**Kick-off: moving saber-toothed cat for museums and animal parks**

Museums and animal parks want an Ice Age predator that holds a crowd in a walk-through hall. We will build an animatronic saber-toothed cat: furred, life-size (1.0 to 1.2 m at the shoulder), standing on a slab of imitation ice. We expect to sell 20 a year. It is a middle-priced figure: not a fairground toy, not a film prop.

**What it does.** The legs stand still. The head turns at least 18° and nods at least 12° to each side of straight, the jaw opens 25°, and the tail swings 15° each way. The eyes blink within half a second, and the flanks visibly breathe 12 to 20 times a minute. It runs eight hours a day, 200 days a year. No fault in the stored show may push a joint past its travel.

**Visitors.** It stands behind a rail, but people climb rails. The back must take 500 N downward, and the withers 300 N sideways, without bending for good or tipping over. Fingers will go into the mouth: at most 15 N at the side teeth, and a hand must be able to open the jaw with power on or off.

**Site.** Halls and roofed yards, with blown rain. The customer's control cabinet supplies 24 V DC and up to 200 W through one floor cable. Nothing in the figure may exceed 24 V. Floors have strap anchors.

**Moving it.** It must pass a 1.0 m door and fit a lift 2.4 m deep. It travels on a pallet truck whose lowered forks are 85 mm high. Four people must manage a threshold, so 125 kg at most.

**Service.** A mechanic reaches every motor without cutting the hide.

**Our shop.** We weld steel and mould soft skins. We have no foam carvers, and this volume won't pay for machined steel moulds.

The designer's answer:

## What the brief turns into

Three loads size the steel: 500 N down anywhere on the back, 300 N sideways at the withers, and the overhanging head. The head's weight makes about 26 N m at the nodding axis, an estimate to be confirmed on the first figure. The mouth's 15 N limit shapes the jaw drive more than the jaw's weight does.

## What carries a leaning visitor

| Choice | Option | At the brief's limits | Result |
|---|---|---|---|
| Body | Glass-fibre shell, 4 mm | About 4 m², 27 kg; rigid flanks can't breathe, and the neck still needs steel inside | Out |
| Body | Welded steel armature under soft foam | Steel takes the load, foam gives the shape | Chosen |
| Motion | Air cylinders, five of 25 bore x 70 | At 12 double strokes a minute and 6 bar, 29 l/min of free air: about 190 W at the compressor, nearly the whole supply | Out |
| Motion | Gear motor straight on the joint | 15 N m against the head's 26; only software limits the travel | Out |
| Motion | Gear motor, full-turn crank and rod | More torque, and the travel is set by steel | Chosen |
| Skin | Carved foam blocks | No carvers | Out |
| Skin | Moulded self-skinning foam | 25 moulds; the closed skin sheds rain | Chosen |

Four legs of 30 x 30 x 2.5 tube spread outward by 12° and carry a ladder of 30 x 30 x 2 tube in the torso. Five tube hoops and three 12 mm struts hold a spine of 16 x 16 x 1.5 square tube.

The longest stretch of spine between struts is 525 mm. Even if the hoops there carried nothing, 500 x 525 / 4 / 342 mm³ = 192 MPa, against a yield of 235. A 12 mm square tube would reach 395 MPa and yield. The square section also gives struts and hoops a flat to be welded to.

The withers hoop is 14 x 1.5 round tube. As a portal 356 mm high, each side takes 150 x 356 / 2 / 167 mm³ = 160 MPa.

## Keeping it upright

A 300 N push at the withers, 1.12 m above the blocks, makes 336 N m. The 92 kg that stand on the blocks resist with 92 x 9.81 x 0.36 = 325 N m about the base frame's edge. That isn't enough, so four lugs tapped M12 take straps to the floor anchors.

Loose pine blocks lift the frame 100 mm, 15 more than the forks need. From either side they leave at least 1,230 mm clear for the truck, and at the rear 600 mm, for forks 540 mm wide over both. With crossbars near the ends alone, forks 1.15 m long would reach only the two at the rear, and the figure would tip off them. So a fifth crossbar lies 1,045 mm from the slab's rear edge: past the centre of gravity, which lies at an estimated 925 mm, to be confirmed on the first figure, and with 85 mm of fork to spare. Those 120 mm are little when a truck stops short, so a floor strap runs from one rear lug to the other under the forks before it moves. From the front the figure would still tip.

## Five motors that can't overrun, and a servo

Each crank turns one way through full circles. Swing is asin(crank / lever); least torque is motor torque x lever / crank.

| Joint | Crank / lever, mm | Swing | Gives | Needs (estimate) |
|---|---|---|---|---|
| Head, turning | 35 / 100 | ±20.5° | 43 N m | 10 to 15 |
| Head, nodding | 27 / 100 | ±15.7° | 56 N m | 20 to 30 |
| Jaw | 20 / 75 | 31° in all | 6.8 N m | 3 to 5 |
| Tail | 20 / 57 | ±20.5° | 5.1 N m | 2 |

One more motor with a crank at each end pushes both flanks outward, 20 mm at the rods. A hobby servo moves both eyelids through a parallelogram. Only its own control would limit their travel, so a 5 mm pin in the right cheek stands between the lid lever and a horn on it, and halts them 4° past either end of the blink. The lids would meet the eye cups only at 8°. Stalled, the servo's 1 N m presses on the pin with 97 N: 97 x 15 / 12.3 mm³ = 118 MPa.

A spring balances the head: stretched 80 mm at 1.6 N/mm on a 130 mm arm, it gives 17 N m. The nodding rod then holds about 90 N at rest instead of 260. The worm gears hold the pose, so there are no brakes. Rubber buffers stand 3 to 4° beyond the neck's travel and catch the head if a rod fails.

The turning axis runs in two flange bearings 76 mm apart. Head and yoke overhang with an estimated 50 N m: 660 N on each bearing, small for this size, and 64 MPa in the 20 mm shaft.

## A mouth that can't bite

With a rod fixed to the jaw, the motor could press with at least 2.8 x 75 / 20 = 10.5 N m before its current trip acts. That is 58 N at the side teeth, 180 mm from the pin.

So the lever only pushes the jaw open, against a cross pin. A spring of 1.2 N/mm shuts it, with about 1 N m more than the jaw's weight: some 6 N at the teeth. A hand can open the jaw wherever the crank stands, until two horns meet a bar in the skull.

## Skin over moving joints

Stretch fur spans the neck, the throat and the tail's root. Turning or nodding stretches the neck's sleeve by an estimated 30%, both together by 45%. Three wire rings on the yoke keep it off the linkage.

## Materials and processes at 20 a year

| Pieces | Material | Process | What it asks of the shape |
|---|---|---|---|
| Base, legs, ladder, neck beam | S235 tube | Sawn, welded | Straight lengths, flat mitres |
| Hoops, rings, spine, keel | S235 tube, rod, wire | Bent | Each bent in one plane |
| Brackets, levers, skull | S355 plate, mostly 3 to 8 mm | Laser-cut, drilled where needed | Flat; bearing seats reamed after welding |
| Cranks | S355, zinc-plated | Laser-cut, broached | One flat arm |
| Shafts, pins | S355; jaw pin and lid shaft stainless 303 | Turned | Round steps |
| Body, legs, paws, head, ice | Self-skinning foam | Poured into shut glass-fibre moulds, not machined steel | Split so that the halves draw and close round the steel |
| Nose, tongue | Silicone | Moulded | Studs that snap in |
| Sabres, teeth, claws | Resin | Printed | Roots or studs for gluing |
| Gums, eyelids, board box | PA12 | Powder-printed | No tooling |
| Blocks; deck | Pine; plywood | Sawn; cut flat | Plain outlines |

We buy motors, servo, bearings, rod ends, sintered bushes, switches, connectors, eyes, whiskers and zips.

## One cable in, eleven leads out

The floor cable plugs in under the slab, beside the right base rail. The harness climbs the right foreleg to a gasketed box below the ladder. Eleven leads leave through sealed sockets. Those for the head cross both neck axes in slack loops between clips. The driver board cuts off a stalled motor, and all the motors if the total reaches 8 A. A home switch sees each motor's crank once a turn.

## Building and opening it

1. Weld and paint base and armature; fit deck and ice; bolt the feet down.
2. Fit the turning motor, the yoke, the nodding motor and the neck beam, in that order. Screw on the finished skull, which hangs on two dowels meanwhile.
3. Fit the remaining drives and the cables, and run the bare frame.
4. Glue on foam and fur, and zip the neck to the shoulders.

The neck's zip opens on the neck drives and the head's four screws. A zipped belly hatch, 260 x 410 mm, opens on the board and the breathing drive.

## Check against the brief

| Target | Verdict |
|---|---|
| Shoulder 1.0 to 1.2 m | Met: 1.08 m above the ice |
| Head 18° and 12°, jaw 25°, tail 15° | Met: 20.5°, 15.7°, 31°, 20.5° |
| Blink within 0.5 s | Not shown: 2 x 64° / 300°/s = 0.43 s leaves 0.07 s for starting, reversing and the load; to be timed, and a faster servo fitted if it runs over |
| Visible breathing, 12 to 20 a minute | Rate met (30 rpm motor at 40 to 70%); movement through the foam to be tested |
| No overrun | Met on the crank joints; met on paper at the eyelids, where a steel pin halts the lid lever 4° past the blink; a stalled servo is to be tested against it |
| 500 N and 300 N | Met by calculation in the spine and the withers hoop, with the straps fitted; a proof load is to confirm the rest |
| 15 N at the teeth, opens by hand | About 6 N shut, rising to about 10 N wide open with the head level. Nodded down, the jaw's weight offsets less of the spring: that force is to be worked out, and to be tested there |
| 24 V, 200 W | Met in normal running: 7.5 A x 24 V = 180 W; one jammed neck motor would take it to 209 W before its own trip acts, so the driver board also trips on the total, at 8 A x 24 V = 192 W; whether all motors can start below that is to be tested |
| 1.0 m door, 2.4 m lift | Door met: about 850 mm over the forepaws. Lift met by the figure alone, 2.15 m nose to tail, but not shown on the truck. The truck lifts the figure from the rear and takes it lengthwise through the door. It stands out some 0.4 m behind the slab: 1.98 + 0.4 = 2.38 m from the nose. That leaves 20 mm on a guessed truck, so the buyer must give us its length; the lift, and the handle's room at the tail, are to be tried |
| 85 mm forks | Met from the sides and, with the centre of gravity as estimated, from the rear: 100 mm; missed from the front |
| 125 kg | Estimated at 96 kg with blocks; to be weighed |
| Blown rain | To be tested: motors and servo have no sealing class and rely on the skin; if water reaches them, they need sealed housings |
| Duty | Not shown: 8 x 200 = 1,600 hours and up to 1.9 million breaths a year. The life of motors, servo and springs is to be worked out, then tested |
| Every motor reachable | To be tried: the tail motor lies 440 mm behind the hatch, and the jaw motor and servo are reached from the back of the skull |
| Middle price | Not costed |

The neck has no clutch and won't bear someone hanging on the head: 800 N half a metre ahead of the turning axis adds 400 N m to the 50, and 64 x 450 / 50 = 576 MPa bends a shaft that yields at 345. Visitors climb rails, so shafts, bearings and buffers must grow until they hold a climber even with the neck rods broken, yet without raising the yoke towards the spine. That need is missed, and the sizes have to be worked out.

Three weak spots stay open. A climber can still wreck a neck drive, so a slip clutch or a breakaway link has to be worked out for it. Back and crown are glued shut; if a motor proves out of reach, they need a zip. The yoke passes under the spine with less than 1 mm to spare as it is lifted in. Welding and paint can use that up, so the motor upright must become lower, and the welding jig must hold the spine's height.

The model that follows doesn't have the stronger neck, its clutch or breakaway link, or the lower motor upright yet, and that holds up its release.

design.py (build123d, millimetres) builds the pieces and their assembly, and ends with product, the parts list, where each made piece names the folder of its shop programs. Its other words: bodies: what moves as one, the first standing still; joins: how the copies of a body hold; joints: a tree, each at 0 in the pose drawn; stops: copies that meet at the end of a range; loops: pins that close a linkage; springs: their two ends; cables: drawn only; order: each copy with the way it comes from, and how far; show: about six seconds of the product at work; slings: cloth or cord fast to two bodies; yearly: how many are made in a year; spec: the ratings, loads, sizes and flows of such a product; drives: what moves each axis; tools: tool points with their payload. Part 1 of 4:

FILE: design.py
"""Animatronic saber-toothed cat: a welded steel armature with six drives, under furred foam, on a slab of imitation ice."""

import math
from functools import cache
from typing import NamedTuple

from build123d import *


# The cat looks along -y, and +x is its left side. Pieces of the skin are drawn where they stand.

# ======================================================================== base
BLOCK, BLOCK_EDGE = (210, 95, 100), 8  # length, width, height; radius of the long edges
BLOCKS = [(-350, -705), (395, -688), (-405, 660), (405, 640)]  # the rear ones let the forks of a pallet truck in between them
BASE_Z = BLOCK[2]
BASE_TUBE, BASE_WALL = 40, 2.5
BASE_X, BASE_FRONT, BASE_BACK = 360, -745, 775  # outside of the base frame
CROSSBARS = (BASE_FRONT + BASE_TUBE / 2, -655, 610, BASE_BACK - BASE_TUBE / 2, -250)  # the last lies ahead of the centre of gravity, in reach of forks from the rear
BASE_TOP = BASE_Z + BASE_TUBE
DECK_T = 9
DECK_SCREWS, RIVET_NUT = (-440, -140, 160, 460), (7, 9, 11)  # along both rails; body, head and set length of their M5 rivet nuts
ANCHOR, ANCHOR_Y, ANCHOR_THREAD = 36, 300, 12  # lugs flush with the frame's underside; M12 bolts from below take the straps to the floor anchors beside the slab
FOOT, FOOT_T, PAD_T = (100, 120), 6, 12  # foot plates
FOOT_BOLTS = [(35, 45), (35, -45), (-35, -45), (-35, 5)]  # M10 of a left foot; the last stands ahead of the leaning post, in reach of a socket
FOOT_AHEAD, PAD_WINDOW = 35, (44, 56)  # the plate's middle lies this far ahead of its post
FOOT_TOP = BASE_TOP + PAD_T + FOOT_T
HARNESS_HOLE, HARNESS_SLEEVE = 18, (14, 18.3, 40, 21, 2)  # the rubber sleeve in it: bore, outside, length, flange and its thickness
SOCKET_AT, SOCKET_SCREWS, SOCKET_SHELL = (-282, -480, BASE_Z + BASE_TUBE / 2), 30, 48  # inside the right rail and within its height, behind the forepaw
SOCKET_HOLE, SOCKET_SLOT, PLUG_L = 26, 14, 88  # the finished harness slips through the slot
SLAB_X, SLAB_FRONT, SLAB_BACK = 400, -785, 795
ICE_EDGE, ICE_TOP, ICE_SEAM = 124, 171, (111, 3)  # a seam runs round the edge at this height; it is a step of this depth, so that the mould draws
ICE_CORNER, ICE_PLAY = 3, 2  # of its hollows round deck and foot plates
# Hummocks: x, y, spread along x and y, height
HUMMOCKS = [(25, -625, 105, 85, 52), (-110, -560, 70, 90, 16), (330, 60, 80, 210, 30), (-330, -150, 70, 170, 22), (60, 640, 110, 110, 10), (300, -300, 80, 110, 12), (-40, -250, 120, 130, 14),
            (-345, 75, 50, 60, 22), (-70, -665, 50, 50, 14)]
# Scarps that face the front: x, y, slope of their line, half length, height
SCARPS = [(-110, 85, -0.3, 230, 24), (-290, 430, -0.5, 110, 16), (90, 380, -0.35, 210, 15), (-240, -290, -0.2, 110, 12), (270, -130, 0.3, 100, 12)]

# ======================================================================== the sculpt
SOLE, ANKLE = 172, 300  # the paws stand on the ice, and the legs on the paws
SPLAY = 12  # the legs spread outward by this angle
# Rows along the cat: y, half width, bottom, widest line, top, fullness above, fullness below (2 is an ellipse)
NAPE = [(-900, 184, 802, 1008, 1237, 2.2, 2.4), (-820, 205, 792, 1006, 1260, 2.2, 2.4), (-745, 217, 783, 1002, 1270, 2.2, 2.4), (-695, 220, 770, 992, 1267, 2.2, 2.35),
        (-640, 221, 738, 968, 1259, 2.2, 2.3)]  # head and trunk share these rows
RUMP = (735, 152, 706, 815, 916, 2.2, 2.1)  # trunk and tail share this one
TRUNK = [*NAPE, (-600, 223, 692, 942, 1255, 2.2, 2.3),
         (-560, 226, 625, 912, 1254, 2.2, 2.3), (-500, 238, 562, 875, 1256, 2.2, 2.4), (-420, 250, 530, 850, 1256, 2.2, 2.4), (-300, 264, 514, 835, 1245, 2.2, 2.4),
         (-180, 272, 508, 825, 1205, 2.2, 2.4), (-50, 276, 507, 815, 1146, 2.2, 2.4), (100, 268, 522, 810, 1103, 2.3, 2.4), (250, 250, 558, 812, 1076, 2.3, 2.4),
         (400, 240, 604, 820, 1044, 2.4, 2.3), (550, 228, 642, 820, 1002, 2.4, 2.2), (660, 200, 672, 818, 958, 2.3, 2.2), RUMP,
         (772, 96, 748, 815, 880, 2.1, 2), (785, 44, 786, 815, 846, 2, 2)]
# Swellings, on both sides: centre, spread along x, y and z, height
JOWL = (165, -890, 900, 60, 85, 60, 12)
MUSCLES = [JOWL,
           (225, -370, 990, 90, 130, 110, 12),  # shoulder blade
           (265, -335, 795, 130, 175, 190, 58),  # shoulder, which blends into the foreleg
           (125, -265, 1185, 70, 75, 60, 17),  # end of the mane
           (235, 450, 800, 110, 190, 150, 30)]  # hip, which blends into the thigh
ROOM = [(-722, 142, 858, 1004, 1182, 2.1, 2.2), (-680, 161, 839, 998, 1201, 2.1, 2.2), (-635, 173, 816, 985, 1211, 2.1, 2.2), (-585, 183, 770, 950, 1215, 2.2, 2.2),  # inside of the foam
        (-540, 193, 672, 905, 1218, 2.2, 2.3), (-480, 204, 600, 870, 1226, 2.2, 2.4), (-420, 214, 569, 850, 1229, 2.2, 2.4), (-300, 228, 550, 835, 1217, 2.2, 2.4),
        (-180, 236, 544, 825, 1170, 2.2, 2.4), (-50, 240, 543, 815, 1108, 2.2, 2.4), (100, 232, 558, 810, 1066, 2.3, 2.4), (250, 215, 595, 812, 1040, 2.3, 2.4),
        (400, 206, 641, 820, 1008, 2.4, 2.3), (550, 194, 679, 820, 966, 2.4, 2.2), (650, 168, 706, 818, 930, 2.3, 2.2), (715, 128, 734, 818, 902, 2.3, 2.1), (755, 66, 778, 822, 872, 2.3, 2)]
FUR_T, LAP, ZIP_T = 3, 20, 2  # stretch fur spans each moving joint, and laps the foam on both sides; the zips are as wide as the lap
NECK_SEAM, NECK_LEAN, NECK_L = (-385, 1256), 17, 285  # y and z of the neck's rear edge at the withers, the lean of both edges, and their distance
TAIL_SEAMS = (750, 870)  # the edges of the fur over the tail's root
THROAT_SEAMS = ((-985, 830), (-850, 799))  # y and z of the edges of the fur from chin to throat
BELLY_SEAM = ((-450, 620), (500, 700))
HATCH, HATCH_Y, HATCH_CORNER = (260, 410), -45, 80  # in the belly, under the board and the drives
HATCH_VENT, HATCH_VENTS = 30, (70, 90)  # six holes under the pile drain the body and let air in
HEAD = [(-1165, 12, 1022, 1038, 1052, 2, 2), (-1158, 32, 980, 1026, 1067, 2.3, 2.2), (-1141, 52, 968, 1010, 1080, 2.5, 2.8), (-1110, 72, 966, 1004, 1095, 2.4, 3),
        (-1082, 93, 962, 1006, 1113, 2.3, 3), (-1060, 108, 935, 1008, 1134, 2.3, 2.8), (-1040, 120, 878, 1008, 1154, 2.4, 2.5), (-1004, 139, 832, 1008, 1183, 2.4, 2.4),
        (-960, 161, 814, 1008, 1210, 2.3, 2.4), *NAPE]
FACE = [(66, -1032, 1137, 38, 42, 17, 13),  # brow
        (104, -1030, 1103, 36, 44, 16, -16),  # eye socket
        (130, -985, 1060, 45, 62, 22, 13),  # cheekbone
        (90, -1074, 1056, 30, 26, 26, -8),  # fold beside the nose
        (28, -1110, 1088, 24, 60, 22, 6),  # bridge of the nose
        (0, -1010, 1180, 22, 70, 50, -8),  # furrow of the forehead
        (150, -900, 1140, 45, 55, 35, -7),  # temple
        (172, -800, 1172, 40, 34, 36, -14),  # hollow of the ear
        JOWL]
PAD_X = 38  # the whisker pads lie beside the middle
PAD = [(-1171, 2, 995, 997, 999, 2, 2), (-1168, 21, 976, 997, 1016, 2, 2.3), (-1155, 41, 965, 997, 1034, 2, 2.7), (-1132, 56, 962, 998, 1047, 2, 3), (-1102, 64, 962, 999, 1051, 2, 3),
       (-1076, 67, 964, 1000, 1048, 2, 3), (-1048, 62, 970, 1002, 1040, 2, 2.5), (-1030, 36, 985, 1002, 1022, 2, 2)]
HEAD_ROOM = [(-1124, 60, 984, 1000, 1064, 1.9, 4), (-1100, 76, 982, 1002, 1078, 1.9, 4), (-1060, 86, 980, 1008, 1106, 2.1, 4), (-1025, 102, 950, 1008, 1138, 2.4, 2.8),
             (-990, 119, 872, 1008, 1163, 2.4, 2.4), (-950, 138, 842, 1008, 1187, 2.3, 2.4), (-900, 157, 828, 1008, 1210, 2.2, 2.4), (-820, 179, 818, 1006, 1234, 2.2, 2.4),
             (-745, 192, 809, 1002, 1243, 2.2, 2.3), (-695, 197, 802, 998, 1242, 2.1, 2.2), (-655, 208, 786, 991, 1246, 2.1, 2.2)]
CHIN_TOP = 912
CHIN = [(y, half, bottom, CHIN_TOP, CHIN_TOP + 1, 2, full) for y, half, bottom, full in (
    (-1153, 8, 902, 2), (-1150, 23, 885, 2), (-1141, 36, 868, 2.2), (-1120, 44, 854, 2.3), (-1088, 48, 843, 2.4), (-1040, 54, 833, 2.8), (-990, 58, 822, 3.5), (-945, 58, 818, 3.8), (-912, 54, 832, 3.4))]
CHIN_HEEL = 55  # behind the lap of the throat's fur the chin rises at this angle, so that it clears the throat as the jaw opens
MOUTH_X, MOUTH_BACK, MOUTH_TOP = 62, -880, 966  # the gap between the jowls, in which the jaw moves
NOSE = [(-1184, 5, 1043, 1049, 1054, 2, 1.7), (-1181, 20, 1024, 1050, 1064, 2.3, 1.5), (-1170, 33, 1009, 1052, 1073, 2.6, 1.35), (-1140, 42, 1008, 1054, 1081, 2.6, 1.4)]
NOSE_ROOM = [(-1174, 9, 1040, 1051, 1060, 2, 1.7), (-1166, 24, 1026, 1052, 1067, 2.5, 1.5), (-1138, 34, 1020, 1054, 1075, 2.6, 1.4)]
NOSTRIL, NOSE_Z, MUZZLE_Y = (21, -1179, 1038), 1049, -1108
STEM, BARB = 7, 0.7  # studs that snap the silicone pieces in
TONGUE_STUDS = (-1080, -990)
TONGUE = [(-1122, 8, 922, 929, 933, 2, 4), (-1114, 20, 920, 928, 936, 2, 4), (-1085, 28, 920, 928, 939, 2.2, 4), (-1030, 30, 920, 928, 942, 2.2, 4), (-985, 28, 920, 928, 940, 2.2, 4), (-964, 20, 920, 928, 937, 2, 4)]
TAIL = [RUMP, (772, 98, 746, 816, 888, 2.1, 2), (800, 60, 760, 820, 881, 2, 2), (830, 47, 752, 814, 872, 2, 2), (870, 44, 722, 790, 850, 2, 2), (920, 41, 686, 742, 802, 2, 2),
        (952, 30, 680, 715, 756, 2, 2), (966, 12, 692, 706, 722, 2, 2)]
EYE, EYE_D, GAZE = (85, -1015, 1104), 42, 45  # the left eye; it looks outward by GAZE
EYE_CORNER = [(-16, 2, -4, 0, 4, 2, 2), (0, 4, -14, 0, 15, 2, 2), (20, 5, -8, 3, 14, 2, 2), (40, 5, 3, 8, 14, 2, 2), (56, 2, 11, 13, 15, 2, 2)]  # the almond hollow that runs back from it
EYE_CORNER_AT, EYE_CORNER_TURN = (103, -1021, 1104), -33
EAR, EAR_UP, EAR_FACES = (167, -797, 1145), (0.2, 0.16, 1), (0.72, -0.69, 0)  # the left ear's root, and the ways that it stands and looks
# Rows up an ear: height, half width, depth of its back, of its rim, and of its hollow
EAR_ROWS = [(-62, 20, 26, 12, 9), (-38, 38, 32, 23, 21), (-8, 52, 35, 33, 31), (25, 59, 34, 37, 34), (55, 53, 28, 32, 29), (80, 37, 20, 21, 12), (94, 18, 11, 10, 1), (98, 6, 5, 4, 0)]
# Rows down a sabre: z, x, y, half thickness, half length
SABRE = [(985, 62, -1104, 13, 22), (960, 62, -1104, 13, 22), (925, 68, -1098, 13, 22), (890, 74, -1086, 11, 19), (858, 80, -1067, 8, 14), (830, 85, -1043, 5, 7), (810, 88, -1018, 1, 1.5)]
GUM_Z, PALATE_Z, LOWER_GUM_Z = 962, 985, 929
CURTAIN = [(-1076, GUM_Z), (-1056, 905), (-1005, 876), (-925, 876), (-925, GUM_Z)]  # the dark lining at the sides of the mouth; it reaches past the throat wall
UPPER_GUM = [(0, -1156), (32, -1152), (63, -1138), (81, -1113), (82, -1085), (76, -1040), (72, -985)]  # half outlines, front to back
LOWER_GUM = [(0, -1146), (20, -1143), (36, -1130), (44, -1105), (49, -1060), (52, -1010), (52, -958)]
THROAT_R, THROAT_T, THROAT_LOW = 88, 5, -19  # a wall about the jaw's pin shuts the mouth from curtain to curtain: radius, thickness, angle of its foot
THROAT = [(0, 38, 48), (38, 44.5, 14), (44.5, 57.5, 32)]  # its strips on each side, from x to x, and the angle of their tops; the cheek passes over the low one
TEETH, TOOTH_ROOT = {"Incisor": (7, 9), "Tooth": (10, 11), "Fang": (12, 17)}, 5  # diameter and height
# The teeth on the left side of each jaw: kind, x, y
UPPER_TEETH = [("Tooth", 6.5, -1147), ("Tooth", 19.5, -1145), ("Fang", 33.5, -1140), ("Tooth", 51, -1066), ("Tooth", 51, -1050), ("Tooth", 51, -1032)]
LOWER_TEETH = [("Incisor", 4.7, -1135), ("Incisor", 14, -1133), ("Fang", 27, -1124), ("Tooth", 38, -1078), ("Tooth", 40, -1060), ("Tooth", 41, -1042)]
WHISKER_D, WHISKER_ROOT, WHISKER_R, WHISKER_BEND = 0.8, (3, 8), 130, 42
# Whiskers on the left pad: y, angle round the pad, the way that it curves (0 is backward, 90 upward)
WHISKERS = [(-1146, 28, 150), (-1146, -2, 200), (-1130, 30, 60), (-1130, 6, 10), (-1130, -18, -70), (-1112, 16, 20), (-1112, -8, -25)]

# Rows up a leg: z, inner x, outer x, front y, back y; the right legs are given as left ones and mirrored
LEGS = {"Left foreleg": [(300, 219, 368, -630, -480), (360, 205, 372, -600, -400), (410, 196, 362, -548, -332), (480, 168, 360, -494, -246), (580, 140, 350, -464, -172), (700, 115, 346, -486, -160),
                         (820, 100, 326, -505, -165), (920, 90, 296, -495, -190), (1000, 85, 245, -460, -230), (1045, 85, 180, -405, -285)],
        "Right foreleg": [(300, 219, 368, -675, -525), (360, 205, 370, -646, -432), (410, 193, 357, -598, -356), (480, 158, 352, -558, -264), (580, 128, 350, -514, -192), (700, 112, 350, -506, -172),
                          (820, 100, 330, -510, -170), (920, 90, 297, -495, -190), (1000, 85, 245, -460, -230), (1045, 85, 180, -405, -285)],
        "Left hind leg": [(300, 232, 355, 582, 706), (370, 222, 343, 564, 702), (440, 205, 342, 465, 680), (510, 175, 334, 335, 622), (600, 128, 312, 248, 594),
                          (720, 90, 290, 232, 612), (840, 70, 262, 256, 615), (920, 60, 222, 310, 570), (960, 60, 165, 380, 505)],
        "Right hind leg": [(300, 232, 355, 690, 814), (370, 216, 346, 672, 834), (440, 165, 350, 560, 838), (510, 105, 338, 400, 795), (600, 70, 316, 318, 755),
                           (720, 62, 294, 305, 725), (840, 60, 262, 315, 660), (920, 60, 222, 340, 585), (960, 60, 165, 390, 510)]}
# Rows up a forepaw: height, reach of the toes, half width, heel, depth of the grooves
PAW = [(0, 184, 98, 70, 30), (12, 198, 109, 76, 38), (32, 206, 115, 79, 44), (60, 202, 113, 79, 48), (85, 186, 105, 77, 48), (104, 160, 94, 76, 40), (117, 120, 83, 75, 19), (128, 75, 75, 75, 0)]
PAW_WIDEST, HIND_SIZE, PAW_HOLE = 32, 0.82, 72
TOES = (-80, -37, 0, 37, 80)  # the grooves and the outer ends of the four toes, as angles round the paw
CLAW = [(0, 0, 3, 3), (8, -1, 7, 7), (22, -4, 8, 9), (38, -7, 6, 7), (50, -7, 3.5, 4), (58, -5, 1, 1)]  # down a claw: distance, set back by, half width, half thickness
CLAW_ROOT, DEW_CLAW = 76, 104  # height of the claws' roots; the dew claw's angle round the paw
PAWS = {"Left foreleg": (1, 12, 1), "Right foreleg": (-1, 12, 1), "Left hind leg": (1, 0, HIND_SIZE), "Right hind leg": (-1, -6, HIND_SIZE)}  # side, turned out by, size

# ======================================================================== armature, all
TUBE, TUBE_WALL, POST_WALL = 30, 2, 2.5
RAIL_X, RAIL_Z, RAIL_FRONT, RAIL_BACK = 165, 850, -435, 500  # the ladder in the torso
RAIL_LOW, RAIL_TOP = RAIL_Z - TUBE / 2, RAIL_Z + TUBE / 2
# The steel in each leg, as y and z from foot plate to ladder
POSTS = {"Left foreleg": [(-555, FOOT_TOP), (-555, 310), (-310, 600), (-385, RAIL_LOW)], "Right foreleg": [(-600, FOOT_TOP), (-600, 310), (-335, 600), (-385, RAIL_LOW)],
         "Left hind leg": [(644, FOOT_TOP), (644, 380), (400, 620), (450, RAIL_LOW)], "Right hind leg": [(752, FOOT_TOP), (752, 400), (500, 620), (450, RAIL_LOW)]}
POST_PARTS = ("pastern", "shank", "upper post")
CHANNEL = 40  # width of the posts' way through the foam
BELLY_NOTCH, BELLY_NOTCH_R = 60, 8  # their way through the belly's rim, wider because they lean and the mould draws upright
ROD_D, ROD_BEND, STRINGER_D, VENT = 6, 12, 8, 4  # hoops and stringers
BACK_HOOPS, BELLY_HOOPS, CHEST_HOOP_Z = (-420, -200, 160, 290, 420), (-270, 175, 290), 552  # no steel crosses the hatch
HOOP_TUBES, HOOP_WALL, HOOP_BEND = (14, 12, 12, 12, 12), 1.5, 100  # the back's hoops are round tube; that of the withers also carries the spine's front end
# The left side of each: x of its foot's end and of its heel, x and z of the corners up its flank, x of the corner at its crown
HOOP_SIDES = [(152, 208, [(193, 1000), (138, 1143)], 52), (150, 230, [(207, 985), (150, 1093)], 66), (150, 223, [(172, 975)], 72), (144, 208, [(163, 958)], 65), (135, 222, [], 110)]
SPINE = [(-416, 1221, 0), (-294, 1211, 300), (-10, 1078, 300), (350, 1010, 300), (640, 922, 0)]  # y, z, bend radius
SPINE_TUBE, SPINE_WALL, STRUT_D = 16, 1.5, 12  # a square tube, whose flat lies on hoops and struts; together they bear a leaning visitor
KEEL = [(168, 579, 0), (330, 621, 300), (440, 656, 0)]
THIN, MEDIUM, THICK = 3, 5, 8  # plates
CLEAR = {3: 3.4, 4: 4.5, 5: 5.5, 6: 6.6, 8: 9, 10: 11}  # clearance holes
SLIP, WELD_GAP, END_PLAY = 0.02, 0.2, 1  # off a shaft that slides into a bearing; round a part that is welded into a hole; along a pin between welded plates

YAW_Y, YAW_RANGE = -470, 20
NECK_SHAFT, NECK_COLLAR = 20, 25  # h7 for UC204 inserts
UCFL_BOLTS, UCFL_FLANGE, UCFL_CENTRE = 90, 12, 15  # UCFL204
UCP_BOLTS, UCP_FOOT, UCP_CENTRE = 95, 14, 33.3  # UCP204
UC_SHORT, UC_LONG, UC_RIM, UC_GRUB = 12.7, 31, 28.2, 4.8  # their inner ring
UCFL_HIGH = UCFL_CENTRE - UC_SHORT + UC_LONG
YAW_SEATS = (RAIL_TOP + THICK, RAIL_LOW - THICK)  # the faces that carry the two flange units
YOKE_Z, PILLOW_X = 910, 75
YOKE_TOP = YOKE_Z + THICK
YOKE = [(-98, -188), (98, -188), (98, -52), (114, -14), (114, 14), (26, 32), (18, 114), (-14, 114), (-26, 22), (-98, -52)]  # from the yaw axis
PITCH_AHEAD, PITCH_RANGE = 120, 15
PITCH_Y, PITCH_Z = YAW_Y - PITCH_AHEAD, YOKE_TOP + UCP_CENTRE
BEAM, BEAM_RISE, BEAM_START = 25, 24, 14  # the neck beam, its slope and its distance from the pitch axis
FLANGE, FLANGE_BOLTS, FLANGE_Y = 80, 60, -712  # the head flange with four M8
DOWEL, DOWELS = (6, 16), 62  # the head hangs on two dowels while its screws go in
FLANGE_Z = PITCH_Z + (PITCH_Y - FLANGE_Y) * math.tan(math.radians(BEAM_RISE))
BUFFER, YAW_STOP_R, YAW_STOP_ANGLE, PITCH_STOP_R, PITCH_STOP_ANGLE = 20, 56, 37, 50, 19  # the buffers meet 4 degrees past the travel
STOP_TAB = (20, 30)
SPRING_X, SPRING_ARM, SPRING_BACK = -38.5, 130, -355  # where the head's balance spring hangs
SPRING_PIN, SPRING_GROOVE, SPRING_SPIGOT = 16, (10, 4), 10  # its welded pins; each hook lies in a greased groove
UPRIGHT = [(-452, YOKE_TOP), (-360, YOKE_TOP), (-360, 1040), (-341, 1068), (-341, 1093), (-398, 1093), (-446, 1040)]  # carries the pitch motor
NECK_RINGS, RING_FOOT, RING_D = (-525, -570, -615), 86, 4  # wire hoops on the yoke keep the neck's fur off the linkage
RING_INSETS = (30, 30, 0)  # the two that swing inside the shoulders' foam stand in from it at the sides
SKULL_HOOPS, SKULL_HOOP_Z = (-752, -845), 980
JAW_Y, JAW_Z, JAW_RANGE, JAW_PIN, JAW_ARM_X = -870, 950, (-4, 26), 10, 28.5
LEFT_ARM_X, JAW_LEVER, JAW_LEVER_R = 17, 75, 9  # the left arm stands inside the jaw lever; that lever's length and half width
JAW_HUB, HORN_R, DOG_R = 30, 8, 40  # each arm has a horn, and the dog runs through both
JAW_GIVE, JAW_STOP_R, JAW_ANCHOR = 28, 36, (-736, 990)  # the jaw gives until its horns meet a bar; y and z of the spring's rear hook
CROSS_PIN, CROSS_GROOVE = 8, (6, 2)  # the dog and the two bars across the skull
CHEEK_X = FLANGE / 2
CHEEK = [(FLANGE_Y, 964), (FLANGE_Y, 1050), (-742, 1072), (-800, 1072), (-884, 1124), (-1024, 1119), (-1035, 1066), (MUZZLE_Y, 1036), (MUZZLE_Y, PALATE_Z + THIN), (-960, PALATE_Z + THIN),
         (-890, 932), (-850, 932), (-810, 964)]
CHEEK_WINDOW = [(-1076, 1004), (-950, 1004), (-950, 1060), (-1016, 1060)]
LEFT_WINDOWS = [[(-934, 992), (-812, 992), (-812, 1056), (-892, 1112), (-960, 1112), (-960, 1076), (-934, 1076)]]  # reach for the driver
RIGHT_WINDOWS = [[(-934, 992), (-745, 992), (-745, 1063), (-810, 1063), (-840, 1078), (-934, 1078)]]
CHIN_BACK = -905
LID_RANGE, LID_OPEN, LID_SPAN, LID_SHAFT, LID_LEVER, LID_ROD = 64, 40, 100, 4, 18, 80
LID_ROOT, LID_HUB, LID_GRIP, LID_BOSS, LID_GUSSET = CHEEK_X + THIN + 2.3, 11, 12, 7, (28, 20)
LID_TIP, LID_STOP, LID_STOP_R, LID_STOP_PAST = 5, 5, 14, 4  # end radius of the lid lever; its stop pin's diameter, distance from the shaft, and degrees past the travel
CUP_SCREWS = [(2, -31), (14, -31)]  # y and z from the eye's centre
FLANK_Y, FLANK_SPAN, FLANK_X, FLANK_Z, FLANK_BAR = YAW_Y + 450, 240, 45, 1005, 12  # the breathing hinges
JAW_BUSH, FLANK_BUSH, LID_BUSH = (10, 16, 10, 22, 3), (8, 12, 8, 16, 2), (4, 8, 4, 12, 2)  # sintered: bore, outside, length, flange and its thickness
FLANK_BAR_L, FLANK_TAP = FLANK_SPAN - MEDIUM - 2 * (FLANK_BUSH[-1] + END_PLAY), (13, 17)  # threaded and drilled depth
FLANK_RIB = [(FLANK_X - FLANK_BAR / 2, FLANK_Z, 0), (170, FLANK_Z, 40), (229, 890, 150), (229, 733, 60), (214, 690, 0)]  # x, z, bend radius
FLANK_RIBS, FLANK_STRINGER, FLANK_PIN, BREATH_Z = 70, 170, 195, 745  # the crank's pin lies lower than the board's box, and comes out under it
TAIL_Y, TAIL_RANGE, TAIL_PIN, TAIL_BEAM = 700, 20, 12, 165
TAIL_SCREWS, TAIL_BEND, TAIL_DROOP, TAIL_CORE, TAIL_BEND_R = (22, 36), 812, 45, (20, 2, 160), 10  # spring strip: width, thickness, hanging length
TAIL_PLATE = [(-30, 550), (82, 550), (98, 600), (82, 640), (34, 734), (-30, 734)]
HOUSING, HOUSING_FLANGE, HOUSING_BOLTS, HOUSING_PILOT = (38, 36), (56, 8), 46, (34, 2.5)  # diameter and length of each
BEARING = (12, 17.1, 28, 8)  # 6001: bore, inner ring, outside, width
HOUSING_TOP = RAIL_LOW - THIN + HOUSING_PILOT[1]
RUNGS = (RAIL_FRONT + TUBE / 2, FLANK_Y - FLANK_SPAN / 2, FLANK_Y - 1.5, FLANK_Y + FLANK_SPAN / 2, RAIL_BACK - TUBE / 2)
UPRIGHT_TOP = FLANK_Z + 16
STRUTS = [(RUNGS[1], UPRIGHT_TOP), (RUNGS[3], UPRIGHT_TOP), (625, RAIL_TOP)]  # y and z of their feet: they prop the spine on both flank uprights and on the tail beam
BOARD, BOARD_CORNER, BOARD_HOLES, BOARD_T, STANDOFF = (130, 90), 3, (120, 80), 2, 6  # the driver board
BOX, BOX_Y, BOX_WALL, BOX_FLOOR, BOX_CORNER = (156, 140, 64), -161, 2, 3, 14  # its box hangs under the second rung and opens toward the hatch
BOX_LUGS, BOX_EARS, BOX_BOSS, BOX_STRAP = (120, 150), (132, 162), 12, (20, 140)  # screw patterns of the mount and of the lid
SEAL_W, SEAL_T, SEAL_GAP = 7, 3, 2  # the lid stands on bosses, and squeezes its foam gasket by a third
PORT_Z, PORT_PITCH, FRONT_PORTS = 42, 26, {"harness": 0, "yaw motor": 38}  # the other cables are plugged in on the side of their plugs on the board
# The board's keyed plugs, from its middle
PLUGS = {"harness": (-55, 0), "jaw motor": (-38, -35), "jaw switch": (-26, -35), "servo": (-10, -35), "pitch switch": (6, -35), "breath switch": (40, -35),
         "yaw motor": (-38, 35), "pitch motor": (-14, 35), "yaw switch": (-2, 35), "breath motor": (10, 35), "tail motor": (34, 35), "tail switch": (46, 35)}
GUARD, GUARD_T, GUARD_BEND, GUARD_SCREWS = (118, 100, 46), 1.5, 2, (-69, 70)  # hoods over the two large cranks: span, width, height; their screws' place and spacing
MOTOR_PLATE, MOTOR_WINDOW, MOTOR_WINDOW_AT = (320, 130), (130, 70), (-75, -312)
CLIP_REACH = {10: 13, 6: 11.5}  # from the middle of a P-clip's bundle to its screw
HEAD_CLIP, YOKE_CLIP, FRAME_CLIP, MOTOR_CLIP = (-732, 1030), (-40, -25), (-105, -250), (-10, -245)  # the middles of the clips on each side of the neck's slack loops


class Unit(NamedTuple):
    """A size of crank drive. Heights are measured from the motor's mounting face."""
    shaft: float
    crank: tuple  # its underside and its top
    flag: float  # reach of the crank's tip, which the home switch sees
    switch: float  # the switch's distance from the shaft
    screws: list  # the motor's fixing holes
    pin: int  # bore and thread of the rod ends
    spacer: float
    ball: float  # width of the rod end's ball
    shank: float  # from the ball to the end of the shank
    engaged: float  # of the rod in each shank
    fixing: int  # thread of the motor's screws
    boss: float  # hole for the motor's boss


LARGE = Unit(12, (11, 23), 52, 47, [(25.5 * math.cos(math.radians(a)), 25.5 * math.sin(math.radians(a))) for a in (60, 180, 300)], 8, 5, 12, 36, 14, 6, 23)  # three M6 on a 51 circle
SMALL = Unit(8, (6.5, 14.5), 35, 30, [(x, y) for x in (-35, 13) for y in (-15, 15)], 6, 3, 9, 30, 10, 4, 14)  # 58 x 40 worm gearbox with four M4
SERVO = Unit(6, (12.5, 17.5), 0, 0, [(x, y) for x in (-34.85, 14.65) for y in (-5, 5)], 3, 2, 6, 21, 8, 3, 0)  # standard hobby servo
GEARBOX_H, GEARBOX_BOSS, SHAFT_FLAT, SWITCH_GAP, SWITCH_L = 33, 1, 3, 1, 26
CRANK_SPACER = (12, 8.2, SMALL.crank[0] - GEARBOX_BOSS - 0.1)  # outside, bore and length: it sets a small crank's height
LARGE_HUB, SMALL_HUB, KEY, KEY_DEPTH, KEYWAY = 30, 20, 4, 2.5, 7.8  # DIN 6885 B key 4 x 4, as long as the crank is thick


class Linkage:
    """A motor with its crank, and a rod from there to a lever's pin. centre and pin lie in the motor's mounting face; ahead points away from the motor's can,
    and the home switch lies park degrees from there."""

    def __init__(self, unit, centre, axis, ahead, pin, crank, rod, branch=1, beyond=False, park=0):
        self.unit, self.centre, self.axis, self.pin, self.throw, self.length = unit, Vector(centre), Vector(axis), Vector(pin), crank, rod
        span = self.pin - self.centre
        angle = math.degrees(math.acos(max(-1, (crank ** 2 + span.length ** 2 - rod ** 2) / (2 * crank * span.length))))
        arm = span.normalized().rotate(Axis((0, 0, 0), axis), branch * angle)
        self.crank_pin = self.centre + arm * crank
        self.motor, self.turned = Plane(centre, ahead, axis).location, Plane(centre, arm, axis).location
        self.crank = self.turned * Pos(0, 0, unit.crank[0])
        self.switch = self.motor * Rot(0, 0, park) * Pos(unit.switch, 0, unit.crank[0] - SWITCH_GAP)
        level = self.axis * (unit.crank[1] + unit.spacer + unit.ball / 2)
        self.eyes = [self.crank_pin + level, self.pin + level]
        way = (self.eyes[1] - self.eyes[0]).normalized()
        self.ends = [Plane(eye, self.axis.cross(out), out).location for eye, out in zip(self.eyes, (-way, way))]
        self.nuts = [end * Pos(0, 0, -unit.shank) * Rot(180, 0, 0) for end in self.ends]
        self.rod, self.rod_length = self.ends[0] * Pos(0, 0, unit.engaged - unit.shank), rod - 2 * (unit.shank - unit.engaged)
        self.heads = [self.axis, -self.axis if beyond else self.axis]  # beyond: the lever lies on the far side of the rod
        self.bolts = [Plane(eye + up * unit.ball / 2, way, up).location for eye, up in zip(self.eyes, self.heads)]
        self.spacers = [bolt * Pos(0, 0, -unit.ball - unit.spacer) for bolt in self.bolts]


class Spring(NamedTuple):
    """A tension spring; its lengths are taken over the hooks. pins: the middles of the grooves that it hangs in, and seat: their diameter."""
    wire: float
    outer: float
    coils: int
    free: float
    seat: float
    pins: tuple

    @property
    def eye(self):
        return self.seat / 2 + self.wire

    @property
    def fitted(self):
        return round((self.pins[1] - self.pins[0]).length + 2 * self.eye, 1)

    @property
    def place(self):
        return Plane(self.pins[0], X, self.pins[1] - self.pins[0]).offset(-self.eye).location * Rot(0, 0, 90)


def rocker(unit, pivot, axis, ahead, middle, toward, lever, crank, rod, drawn=0, **more):
    """A crank and rocker that swings evenly about the lever's direction middle; the crank lies in the direction toward, and the lever is drawn turned from middle."""
    pivot, middle = Vector(pivot), Vector(middle)
    centre = pivot + middle * math.sqrt(lever ** 2 - crank ** 2) + Vector(toward) * rod
    return Linkage(unit, centre, axis, ahead, pivot + middle.rotate(Axis((0, 0, 0), axis), drawn) * lever, crank, rod, **more)


def slope(angle):
    """The direction that rises by an angle from +y."""
    return Vector(0, math.cos(math.radians(angle)), math.sin(math.radians(angle)))


X, Y, Z = Vector(1, 0, 0), Vector(0, 1, 0), Vector(0, 0, 1)
YAW = rocker(LARGE, (0, YAW_Y, RAIL_TOP), Z, -Y, X, Y, 100, 35, 170, beyond=True, park=75)  # 20.5 degrees each way; the flag's edge parks the head straight
PITCH = rocker(LARGE, (BEAM / 2 + THICK - LARGE.crank[1], PITCH_Y, PITCH_Z), X, Z, slope(78), slope(-12), 100, 27, 170, branch=-1)  # 15.7 degrees each way; parks level
JAW = rocker(SMALL, (CHEEK_X + THIN, JAW_Y, JAW_Z), -X, -Z, Z, Y, JAW_LEVER, 20, 100, drawn=sum(JAW_RANGE) / 2, park=-90)  # 15.5 degrees each way; parks shut
WAG = rocker(SMALL, (0, TAIL_Y, RAIL_LOW - THIN), Z, Y, X, -Y, 57, 20, 100, park=-90)  # 20.5 degrees each way; parks in the middle
BREATH = [Linkage(SMALL, (0, FLANK_Y - s * GEARBOX_H / 2, BREATH_Z), -Y * s, Z, (s * FLANK_PIN, FLANK_Y - s * GEARBOX_H / 2, BREATH_Z), 10, FLANK_PIN + 10) for s in (1, -1)]  # 20 at each flank
LID_PIVOT = Vector(-CHEEK_X, *EYE[1:])
BLINK = Linkage(SERVO, LID_PIVOT + Y * LID_ROD, X, -Y, LID_PIVOT + slope(90 - LID_RANGE / 2) * LID_LEVER, LID_LEVER, LID_ROD, branch=-1)  # a parallelogram
# One pin in the right cheek stops the lid lever at one end of its travel, and the lever's horn at the other
LID_STOP_GAP = math.degrees(math.acos((LID_BOSS - LID_TIP) / LID_LEVER) - math.acos((LID_BOSS + LID_STOP / 2) / LID_STOP_R))  # from the middle of lever or horn to the pin that it touches
LID_STOP_AT = LID_PIVOT + slope(90 - LID_RANGE / 2 - LID_STOP_PAST - LID_STOP_GAP) * LID_STOP_R
LID_HORN = -LID_RANGE - 2 * (LID_STOP_PAST + LID_STOP_GAP)  # the horn's angle from the lever
NECK_LINKS, SMALL_LINKS = [YAW, PITCH], [JAW, WAG, *BREATH]
BALANCE = Spring(3.5, 34, 34, 172, SPRING_GROOVE[0], tuple(Vector(SPRING_X, y, PITCH_Z + SPRING_ARM) for y in (PITCH_Y, SPRING_BACK)))  # 1.6 N/mm, 70 to 185 N; takes 17 N m of the head's 26
# The jaw lever only pushes the jaw open, at its dog. A spring shuts it with 1 N m more than its weight, or 6 N at the side teeth, and a hand opens it wherever the crank stands.
JAW_PIVOT = Vector(0, JAW_Y, JAW_Z)
JAW_LEAN = 90 - sum(JAW_RANGE) / 2
DOG_LEAN = JAW_LEAN + math.degrees(math.asin((JAW_LEVER_R + CROSS_PIN / 2) / DOG_R))
JAW_STOP_LEAN = DOG_LEAN + JAW_GIVE + math.degrees(math.asin((HORN_R + CROSS_PIN / 2) / JAW_STOP_R))
DOG, SKULL_BARS = JAW_PIVOT + slope(DOG_LEAN) * DOG_R, [JAW_PIVOT + slope(JAW_STOP_LEAN) * JAW_STOP_R, Vector(0, *JAW_ANCHOR)]  # the front bar stops the jaw; the rear one holds its spring
JAW_SPRING = Spring(1.8, 15, 40, 95, CROSS_GROOVE[0], (DOG, SKULL_BARS[1]))  # 1.2 N/mm, 65 to 87 N
UP, DOWN = (Align.CENTER, Align.CENTER, Align.MIN), (Align.CENTER, Align.CENTER, Align.MAX)


# ======================================================================== shaping
def splay(z):
    """Where the plane of the left leg posts, which also parts the leg foam, lies at a height."""
    return RAIL_X + (RAIL_LOW - z) * math.tan(math.radians(SPLAY))


def even(rows, count):
    """Rows at even steps, on curves that pass through the given ones and never overshoot them."""
    steps = [math.hypot(b[0] - a[0], max(abs(v - u) for u, v in zip(a[1:5], b[1:5]))) for a, b in zip(rows, rows[1:])]
    rates = [[(v - u) / h for u, v in zip(a, b)] for a, b, h in zip(rows, rows[1:], steps)]
    slopes = [rates[0], *([2 * p * q / (p + q) if p * q > 0 else 0 for p, q in zip(a, b)] for a, b in zip(rates, rates[1:])), rates[-1]]
    out = []
    for i in range(count):
        s, k = i * sum(steps) / (count - 1), 0
        while k < len(steps) - 1 and s > steps[k]:
            s, k = s - steps[k], k + 1
        t, h = s / steps[k], steps[k]
        out.append([(1 + 2 * t) * (1 - t) ** 2 * a + t * (1 - t) ** 2 * h * p + t * t * (3 - 2 * t) * b + t * t * (t - 1) * h * q for a, b, p, q in zip(rows[k], rows[k + 1], slopes[k], slopes[k + 1])])
    return out


def row_at(rows, where):
    return min(even(rows, 1500), key=lambda row: abs(row[0] - where))


def oval(turn, fullness):
    """A point of the unit superellipse."""
    c, s = math.cos(turn), math.sin(turn)
    r = (abs(c) ** fullness + abs(s) ** fullness) ** (-1 / fullness)
    return r * c, r * s


def turns(count):
    return [2 * math.pi * k / count for k in range(count)]


def curve(points):
    return Edge.make_spline(points, parameters=list(range(len(points))))


def ring(points):
    """A closed section of two splines through an even number of points."""
    half, count = len(points) // 2, len(points)
    way = lambda k: (points[(k + 1) % count] - points[k - 1]) * (2 / 3) - (points[(k + 2) % count] - points[k - 2]) / 12
    return Wire([Edge.make_spline([*points, points[0]][k:k + half + 1], [way(k), way(half - k)], parameters=list(range(half + 1)), scale=False) for k in (0, half)])


def on_row(row, turn, swells=()):
    """A point of the skin on a row along the cat."""
    y, half, bottom, mid, top, above, below = row
    high, fullness = (top - mid, above) if math.sin(turn) >= 0 else (mid - bottom, below)
    u, v = oval(turn, fullness)
    p = Vector(half * u, y, mid + high * v)
    lift = sum(h * math.exp(-((p.X - side * x) / a) ** 2 - ((y - at) / b) ** 2 - ((p.Z - z) / c) ** 2) for x, at, z, a, b, c, h in swells for side in ((1, -1) if x else (1,)))
    return p + Vector(u / half, 0, v / high).normalized() * lift


def body(rows, sections, around=24, swells=(), under=0):
    """A smooth solid through rows along the cat, or the one that lies so far under its surface."""
    net = [[on_row(row, turn, swells) for turn in turns(around)] for row in even(rows, sections)]

    def sunk(i, k):
        out = (net[min(i + 1, sections - 1)][k] - net[max(i - 1, 0)][k]).cross(net[i][(k + 1) % around] - net[i][k - 1]).normalized()
        return net[i][k] - Vector(out.X, 0, out.Z) * (under / (1 - out.Y ** 2))

    return Solid.make_loft([ring([sunk(i, k) for k in range(around)]) for i in range(sections)])


def horn(rows, sections):
    """A smooth solid through level ellipses: z, x, y and the two half axes."""
    return Solid.make_loft([ring([Vector(x + a * math.cos(t), y + b * math.sin(t), z) for t in turns(12)]) for z, x, y, a, b in even(rows, sections)])


def side_of(plane):
    """A block that fills the side of a plane to which it looks."""
    return Solid.make_box(6000, 6000, 3000, Plane(plane.from_local_coords((-3000, -3000, 0)), plane.x_dir, plane.z_dir))


def seam(a, b):
    """The plane across the cat through two points (y, z). It looks up if a is ahead of b."""
    return Plane((0, *a), X, X.cross(Vector(0, *b) - Vector(0, *a)))


def band(path, width, x0, x1):
    """A strip along a path of points (y, z), from x0 to x1 across the cat."""
    points = [Vector(x0, *p) for p in path]
    normals = [X.cross(b - a).normalized() for a, b in zip(points, points[1:])]
    out = [(m + n) / (1 + m.dot(n)) * (width / 2) for m, n in zip([normals[0], *normals], [*normals, normals[-1]])]
    return Solid.extrude(Face(Wire.make_polygon([p + o for p, o in zip(points, out)] + [p - o for p, o in zip(points, out)][::-1])), X * (x1 - x0))


def mirrored(part):
    with BuildPart() as other:
        add(part.mirror(Plane.YZ))
    return other.part


LEFT = Plane.YZ
NECK_SIDE = Plane((0, *NECK_SEAM), X, slope(180 - NECK_LEAN))  # looks from the trunk to the head
BEHIND_HEAD = -NECK_SIDE.offset(NECK_L)
BEHIND_RUMP, BEFORE_TAIL = (Plane((0, y, 0), X, Y * way) for y, way in zip(TAIL_SEAMS, (1, -1)))
UNDER_THROAT, THROAT_L = seam(*THROAT_SEAMS[::-1]), round(math.dist(*THROAT_SEAMS))
OVER_BELLY, UNDER_BELLY = seam(*BELLY_SEAM), seam(*BELLY_SEAM[::-1])
SPLAY_OUT = Vector(math.cos(math.radians(SPLAY)), 0, math.sin(math.radians(SPLAY)))
LEG_OUTSIDE, LEG_INSIDE = (Plane((RAIL_X, 0, RAIL_LOW), Y, SPLAY_OUT * s) for s in (1, -1))


@cache
def trunk(under=0):
    return body(TRUNK, 52, 36, MUSCLES, under)


@cache
def room():
    return body(ROOM, 36)


def past_lip(edge, core):
    """All that lies past the edge of a fur sleeve, but for the lip of foam that it laps."""
    return side_of(edge) - (core & side_of(-edge.offset(LAP)))


@cache
def zip_layer():
    return trunk(FUR_T) - trunk(FUR_T + ZIP_T)


@cache
def head():
    return body(HEAD, 44, 60, FACE)


@cache
def head_room():
    return body(HEAD_ROOM, 26)


@cache
def leg(name):
    """A whole leg with its shoulder or haunch, on the left side."""
    def section(z, inner, outer, front, back):
        return ring([Vector(splay(z) + u * (outer - splay(z) if u > 0 else splay(z) - inner), (front + back + v * (back - front)) / 2, z) for u, v in (oval(t, 2.15) for t in turns(24))])
    return Solid.make_loft([section(*row) for row in even(LEGS[name], 26)])


def post_way(name, x0=110):
    """The strip that a leg's post takes, seen from the side."""
    (y, z), *rest = POSTS[name]
    return band([(y, z), *rest], CHANNEL, x0, 420)


def post_channel(name):
    """The groove for the post in the two halves of a leg."""
    reach = SPLAY_OUT * (TUBE / 2)
    return post_way(name) & side_of(Plane(LEG_OUTSIDE.origin - reach, Y, SPLAY_OUT)) & side_of(Plane(LEG_OUTSIDE.origin + reach, Y, -SPLAY_OUT))


# ======================================================================== skin
# The hide is glued over the foam and its seams by hand, and airbrushed; it is drawn as the foam's finish, and as a piece only where it spans a joint
def trunk_openings(side):
    """Ways for the leg posts and the tail core through the side of the trunk, drawn on the left."""
    below = side_of(Plane((0, 0, RAIL_LOW - 30), X, -Z))
    tail_slit = Solid.make_box(70, 90, 14, Plane((-35, TAIL_Y + 30, RAIL_LOW + 5.5)))
    return [post_way(f"{side} foreleg", 150) & below, post_way(f"{side} hind leg", 130) & below, tail_slit]


def flank_foam(side):
    with BuildPart() as foam:
        add(trunk())
        add(past_lip(NECK_SIDE, trunk(FUR_T + ZIP_T)), mode=Mode.SUBTRACT)
        add(past_lip(BEHIND_RUMP, tail(FUR_T)), mode=Mode.SUBTRACT)
        add(room(), mode=Mode.SUBTRACT)
        for plane in (LEFT, OVER_BELLY):
            add(side_of(plane), mode=Mode.INTERSECT)
        add(trunk_openings(side), mode=Mode.SUBTRACT)
    return foam.part


def make_left_flank():
    return flank_foam("Left")


def make_right_flank():
    return mirrored(flank_foam("Right"))


@cache
def hatch_rim():
    """The way of the zip round the hatch, drawn up through the belly."""
    with BuildPart() as rim:
        with BuildSketch(Plane.XY.offset(ANKLE)):
            with Locations((0, HATCH_Y)):
                for lap, mode in ((LAP, Mode.ADD), (-LAP, Mode.SUBTRACT)):
                    RectangleRounded(HATCH[0] + lap, HATCH[1] + lap, HATCH_CORNER + lap / 2, mode=mode)
        extrude(amount=RAIL_Z - ANKLE)
    return rim.part


def post_at_belly(name):
    """Where a leg's post passes the belly's seam."""
    corners = [Vector(PAWS[name][0] * splay(z), y, z) for y, z in POSTS[name]]
    low, high = next((a, b) for a, b in zip(corners, corners[1:]) if OVER_BELLY.to_local_coords(b).Z > 0)
    return OVER_BELLY.intersect(Axis(low, high - low))


def belly_foam(hatch):
    """The belly round its hatch, notched for the leg posts, or the hatch. Each has a rebate for one tape of the zip."""
    rebate = hatch_rim() - trunk(FUR_T + ZIP_T)
    with BuildPart() as foam:
        add(trunk())
        add(side_of(UNDER_BELLY), mode=Mode.INTERSECT)
        add(room(), mode=Mode.SUBTRACT)
        with BuildSketch(Plane.XY.offset(ANKLE)):
            with Locations((0, HATCH_Y)):
                RectangleRounded(*HATCH, HATCH_CORNER)
                if hatch:
                    with GridLocations(*HATCH_VENTS, 2, 3):
                        Circle(HATCH_VENT / 2, mode=Mode.SUBTRACT)
            if not hatch:
                for post in map(post_at_belly, POSTS):
                    with Locations((post.X + math.copysign(CHANNEL, post.X), post.Y)):
                        RectangleRounded(3 * CHANNEL, BELLY_NOTCH, BELLY_NOTCH_R)
        extrude(amount=RAIL_Z - ANKLE, mode=Mode.INTERSECT if hatch else Mode.SUBTRACT)
        add(rebate, mode=Mode.SUBTRACT)
    return foam.part


def make_belly():
    return belly_foam(False)


def make_belly_hatch():
    return belly_foam(True)


def zipper(way):
    """A bought zip as it lies under the pile. Teeth and slider are left off"""
    with BuildPart() as tapes:
        add(zip_layer())
        add(way, mode=Mode.INTERSECT)
    return tapes.part


def make_hatch_zip():
    return zipper(hatch_rim())


def make_neck_zip():
    return zipper(side_of(NECK_SIDE) - side_of(NECK_SIDE.offset(LAP)))


def make_neck():
    """A sleeve of four-way stretch fur, whose rear edge lies on z = 0. Yaw or pitch stretches it by 30%, and both together by 45%."""
    with BuildPart() as fur:
        add(NECK_SIDE.location.inverse() * (trunk() - trunk(FUR_T)))
        add(side_of(Plane.XY) - side_of(Plane.XY.offset(NECK_L)), mode=Mode.INTERSECT)
    return fur.part


def throat_seat():
    """The flats under chin and head on which the throat's fur is glued."""
    return UNDER_THROAT.location * Solid.make_box(2 * MOUTH_X, THROAT_L, LAP, Plane((-MOUTH_X, 0, 0)))


def make_throat_fur():
    """Stretch fur that folds as the jaw opens."""
    with BuildPart() as fur:
        with BuildSketch():
            RectangleRounded(2 * MOUTH_X - 1, THROAT_L, 6, align=(Align.CENTER, Align.MIN))
        extrude(amount=FUR_T)
    return fur.part


@cache
def bare_leg(name):
    return leg(name) - trunk()


def leg_foam(name, half):
    with BuildPart() as foam:
        add(bare_leg(name))
        add(side_of(half), mode=Mode.INTERSECT)
        add(post_channel(name), mode=Mode.SUBTRACT)
    return foam.part if PAWS[name][0] > 0 else mirrored(foam.part)


def make_left_foreleg_outer():
    return leg_foam("Left foreleg", LEG_OUTSIDE)


def make_left_foreleg_inner():
    return leg_foam("Left foreleg", LEG_INSIDE)


def make_right_foreleg_outer():
    return leg_foam("Right foreleg", LEG_OUTSIDE)


def make_right_foreleg_inner():
    return leg_foam("Right foreleg", LEG_INSIDE)


def make_left_hind_leg_outer():
    return leg_foam("Left hind leg", LEG_OUTSIDE)


def make_left_hind_leg_inner():
    return leg_foam("Left hind leg", LEG_INSIDE)


def make_right_hind_leg_outer():
    return leg_foam("Right hind leg", LEG_OUTSIDE)


def make_right_hind_leg_inner():
    return leg_foam("Right hind leg", LEG_INSIDE)


def on_paw(row, angle, size, groove=0.0):
    """A point of a paw's outline. The origin lies under the ankle, and the toes point to -y."""
    z, reach, half, heel, depth = row
    waist = (reach - heel) * 0.55  # the paw is widest this far ahead of the ankle
    s, c = math.sin(math.radians(angle)), math.cos(math.radians(angle))
    long = reach - waist if c > 0 else heel + waist
    return Vector((half - groove * depth * 0.6) * s * size, -(waist + (long - groove * depth) * c) * size, z * (size + (1 - size) * (z / PAW[-1][0]) ** 4))


@cache
def paw(size):
    def section(row):
        edges = []
        for a, b in zip(TOES, TOES[1:]):
            sunk = lambda f: abs(2 * f - 1) ** 2.8 * (0.25 if (a if f < 0.5 else b) in (TOES[0], TOES[-1]) else 1)
            edges.append(curve([on_paw(row, a + (b - a) * f, size, sunk(f)) for f in (0, 0.1, 0.28, 0.5, 0.72, 0.9, 1)]))
        heel = [TOES[-1] + (360 - 2 * TOES[-1]) * k / 12 for k in range(13)]
        return Wire([*edges, curve([on_paw(row, angle, size, 0.25 * (k in (0, 12))) for k, angle in enumerate(heel)])])
    return Solid.make_loft([section(row) for row in even(PAW, 16)])

def paw_place(name):
    side, turn, _ = PAWS[name]
    return Pos(side * splay((SOLE + ANKLE) / 2), POSTS[name][0][0], SOLE) * Rot(0, 0, side * turn)


def claw_places(size, dew=0):
    """Where the claws lie on a paw; dew is the side of its dew claw."""
    angles = [(a + b) / 2 for a, b in zip(TOES, TOES[1:])] + [dew * DEW_CLAW] * abs(dew)
    return [Pos(on_paw(row_at(PAW, CLAW_ROOT), angle, size) + Z * (1 - size) * 30) * Rot(0, 0, angle * (0.85 if abs(angle) < TOES[-1] else 0.8)) * Rot(-3, 0, 0) for angle in angles]


@cache
def make_claw():
    with BuildPart() as claw:
        add(horn([(-down, 0, back + 2, wide, thick) for down, back, wide, thick in CLAW], 10))
    return claw.part


def paw_foam(size, way, dew=0):
    """The toes (way -1) or the heel (way 1) of a paw, which close round the post."""
    claws = [place * make_claw() for place in claw_places(size, dew)]
    with BuildPart() as foam:
        add(paw(size))
        add(side_of(Plane((0, 0, 0), X, Y * way)), mode=Mode.INTERSECT)
        Cylinder(PAW_HOLE / 2, 3 * (ANKLE - SOLE), mode=Mode.SUBTRACT)
        if way < 0:
            add(claws, mode=Mode.SUBTRACT)
    return foam.part


def make_left_forepaw():
    return paw_foam(1, -1, -1)


def make_right_forepaw():
    return paw_foam(1, -1, 1)


def make_fore_heel():
    return paw_foam(1, 1)


def make_hind_paw():
    return paw_foam(HIND_SIZE, -1)


def make_hind_heel():
    return paw_foam(HIND_SIZE, 1)


def arch(half, z, grown=0.0):
    """A level face with the outline of a gum."""
    left = [Vector(x + grown * min(x / 60, 1), y - grown * max(1 - x / 70, 0), z) for x, y in half]
    points = [Vector(-p.X, p.Y, z) for p in left[:0:-1]] + left
    return Face(Wire([Edge.make_spline(points), Edge.make_line(points[-1], points[0])]))


@cache
def nose():
    return body(NOSE, 12)


@cache
def pad():
    return Pos(PAD_X, 0, 0) * body(PAD, 18, 16)


def whisker_places(side):
    """Each root lies in a hole that runs across the cat."""
    roots = [(on_row(row_at(PAD, y), math.radians(angle)) + X * (PAD_X - WHISKER_ROOT[1] - 1), way) for y, angle, way in WHISKERS]
    return [Plane((side * p.X, p.Y, p.Z), slope(way), X * side).location for p, way in roots]


def head_openings():
    """The mouth, and the seats of gum, eye, nose and whiskers in the left half of the head."""
    mouth = Solid.make_box(2 * MOUTH_X, 350, 250, Plane((-MOUTH_X, MOUTH_BACK - 350, MOUTH_TOP - 250)))
    gum = Solid.extrude(arch(UPPER_GUM, GUM_Z - 12), Z * (PALATE_Z + THIN + 13 - GUM_Z))
    eye = Solid.make_sphere(EYE_D / 2 + 4, Plane(EYE, -Z, Y))
    stalk = Solid.make_cylinder(EYE_D / 2 + 3, EYE[0] - 5, Plane((0, *EYE[1:]), Y, X))
    stem = Solid.make_cylinder(STEM, 40, Plane((0, NOSE[-1][0] - 5, NOSE_Z), Z, Y))
    corner = Pos(EYE_CORNER_AT) * Rot(0, 0, EYE_CORNER_TURN) * body(EYE_CORNER, 12, 16)
    return [mouth, throat_seat(), gum, corner, eye, stalk, nose(), stem, *[place * Solid.make_cylinder(WHISKER_ROOT[0] / 2, 20) for place in whisker_places(1)]]


@cache
def whole_head():
    return head() + pad()


@cache
def make_left_head():
    with BuildPart() as foam:
        add(whole_head())
        add(past_lip(BEHIND_HEAD, trunk(FUR_T)), mode=Mode.SUBTRACT)
        add(head_room(), mode=Mode.SUBTRACT)
        for opening in head_openings():
            add(opening, mode=Mode.SUBTRACT)
        add(side_of(LEFT), mode=Mode.INTERSECT)
    return foam.part


def make_right_head():
    return mirrored(make_left_head())


EAR_PLANE = Plane(EAR, Vector(EAR_FACES).cross(Vector(EAR_UP)), EAR_UP)


def on_ear(row, turn):
    """A point round the ear, as across, ahead and up from its root. The ear is widest on y = 0."""
    high, half, back, rim, hollow = row
    c, s = math.cos(turn), math.sin(turn)
    return Vector(half * c, rim * s * (1 + c * c / 2) - hollow * math.exp(-(c / 0.52) ** 2) if s > 0 else back * s, high)


def ear_place(side):
    root, across_ear, up = (Vector(side * v.X, v.Y, v.Z) for v in (EAR_PLANE.origin, EAR_PLANE.x_dir, EAR_PLANE.z_dir))
    return Plane(root, across_ear * side, up).location


@cache
def make_left_ear():
    """A round leaf with a thick rim, cut to sit on the head."""
    with BuildPart() as foam:
        add(Solid.make_loft([ring([on_ear(row, turn) for turn in turns(28)]) for row in even(EAR_ROWS, 18)]))
        add(ear_place(1).inverse() * head(), mode=Mode.SUBTRACT)
    return foam.part


def make_right_ear():
    return mirrored(make_left_ear())


def make_chin():
    """Round below, and flat where it is glued under the chin plate."""
    def section(row):
        under = [on_row(row, math.pi + turn / 2) for turn in [*turns(14), 2 * math.pi]]
        return Wire([curve(under), Edge.make_line(under[-1], under[0])])
    with BuildPart() as foam:
        add(Solid.make_loft([section(row) for row in even(CHIN, 20)]))
        add(throat_seat(), mode=Mode.SUBTRACT)
        add(side_of(Plane(UNDER_THROAT.from_local_coords((0, THROAT_L - LAP)), X, slope(CHIN_HEEL - 90))), mode=Mode.SUBTRACT)
    return foam.part


def nostrils():
    return [Solid.make_sphere(8, Plane((s * NOSTRIL[0], *NOSTRIL[1:]), Y, Z)) for s in (1, -1)]


def stud(length):
    """A stem along z from the origin. Its neck passes a thin wall, and its barb snaps behind that at the given length."""
    neck, root = STEM / 2, STEM / 2 + BARB + 0.3
    with BuildPart() as stem:
        with BuildSketch(Plane.XZ):
            Polygon((0, 0), (root, 0), (root, length - THIN), (neck, length - THIN), (neck, length), (neck + BARB, length), (neck - BARB, length + 2.8), (0, length + 2.8), align=None)
        revolve()
    return stem.part


def nose_stem():
    return Plane((0, NOSE_ROOM[0][0] - 2, NOSE_Z), X, Y).location * stud(MUZZLE_Y - NOSE_ROOM[0][0] + 2)


def make_nose():
    stem = nose_stem()
    with BuildPart() as leather:
        add(nose())
        add(body(NOSE_ROOM, 8), mode=Mode.SUBTRACT)
        add(nostrils(), mode=Mode.SUBTRACT)
        add(stem)
    return leather.part


def tongue():
    return body(TONGUE, 14)


def make_tongue():
    stem = stud(LOWER_GUM_Z - CHIN_TOP - THIN)
    with BuildPart() as flesh:
        add(tongue())
        split(bisect_by=Plane.XY.offset(LOWER_GUM_Z), keep=Keep.TOP)
        with Locations(*[Plane((0, y, LOWER_GUM_Z), X, -Z) for y in TONGUE_STUDS]):
            add(stem)
    return flesh.part


def tail_path():
    """The tail core's middle line, as y and z."""
    z = RAIL_LOW - THIN + SMALL.crank[1] + TAIL_CORE[1] / 2
    return [(TAIL_Y + TAIL_SCREWS[0] - 8, z), (TAIL_BEND, z), (TAIL_BEND + TAIL_CORE[2] * math.cos(math.radians(TAIL_DROOP)), z - TAIL_CORE[2] * math.sin(math.radians(TAIL_DROOP)))]


@cache
def tail(under=0):
    return body(TAIL, 26, under=under)


def tail_slot():
    return band(tail_path(), TAIL_CORE[1] + 3, -TAIL_CORE[0] / 2, TAIL_CORE[0] / 2)


@cache
def make_left_tail():
    with BuildPart() as foam:
        add(tail())
        add(past_lip(BEFORE_TAIL, tail(FUR_T)), mode=Mode.SUBTRACT)
        add(side_of(LEFT), mode=Mode.INTERSECT)
        add(tail_slot(), mode=Mode.SUBTRACT)
    return foam.part


def make_right_tail():
    return mirrored(make_left_tail())


def make_tail_fur():
    """A sleeve of stretch fur from the rump to the tail."""
    with BuildPart() as fur:
        add(tail())
        for edge in (BEHIND_RUMP, BEFORE_TAIL):
            add(side_of(edge), mode=Mode.INTERSECT)
        add(tail(FUR_T), mode=Mode.SUBTRACT)
    return fur.part


def ice_height(x, y):
    near = [math.exp(-(math.hypot(x - p.X, y - p.Y) / 165) ** 4) for p in ((paw_place(name) * Pos(0, -50, 0)).position for name in PAWS)]
    relief = sum(h * math.exp(-((x - u) / a) ** 2 - ((y - v) / b) ** 2) for u, v, a, b, h in HUMMOCKS)
    for u, v, lean, half, h in SCARPS:
        behind = y - v - lean * (x - u)
        relief += h * (1 + math.tanh(behind / 14)) / 2 * math.exp(-max(behind, 0) / 170 - ((x - u) / half) ** 4)
    level = ICE_TOP + relief + (SOLE + 2 - ICE_TOP - relief) * max(near)
    rim = (1 - math.exp(-(SLAB_X + 4 - abs(x)) / 17)) * (1 - math.exp(-(min(y - SLAB_FRONT, SLAB_BACK - y) + 4) / 17))
    return ICE_EDGE + (level - ICE_EDGE) * rim
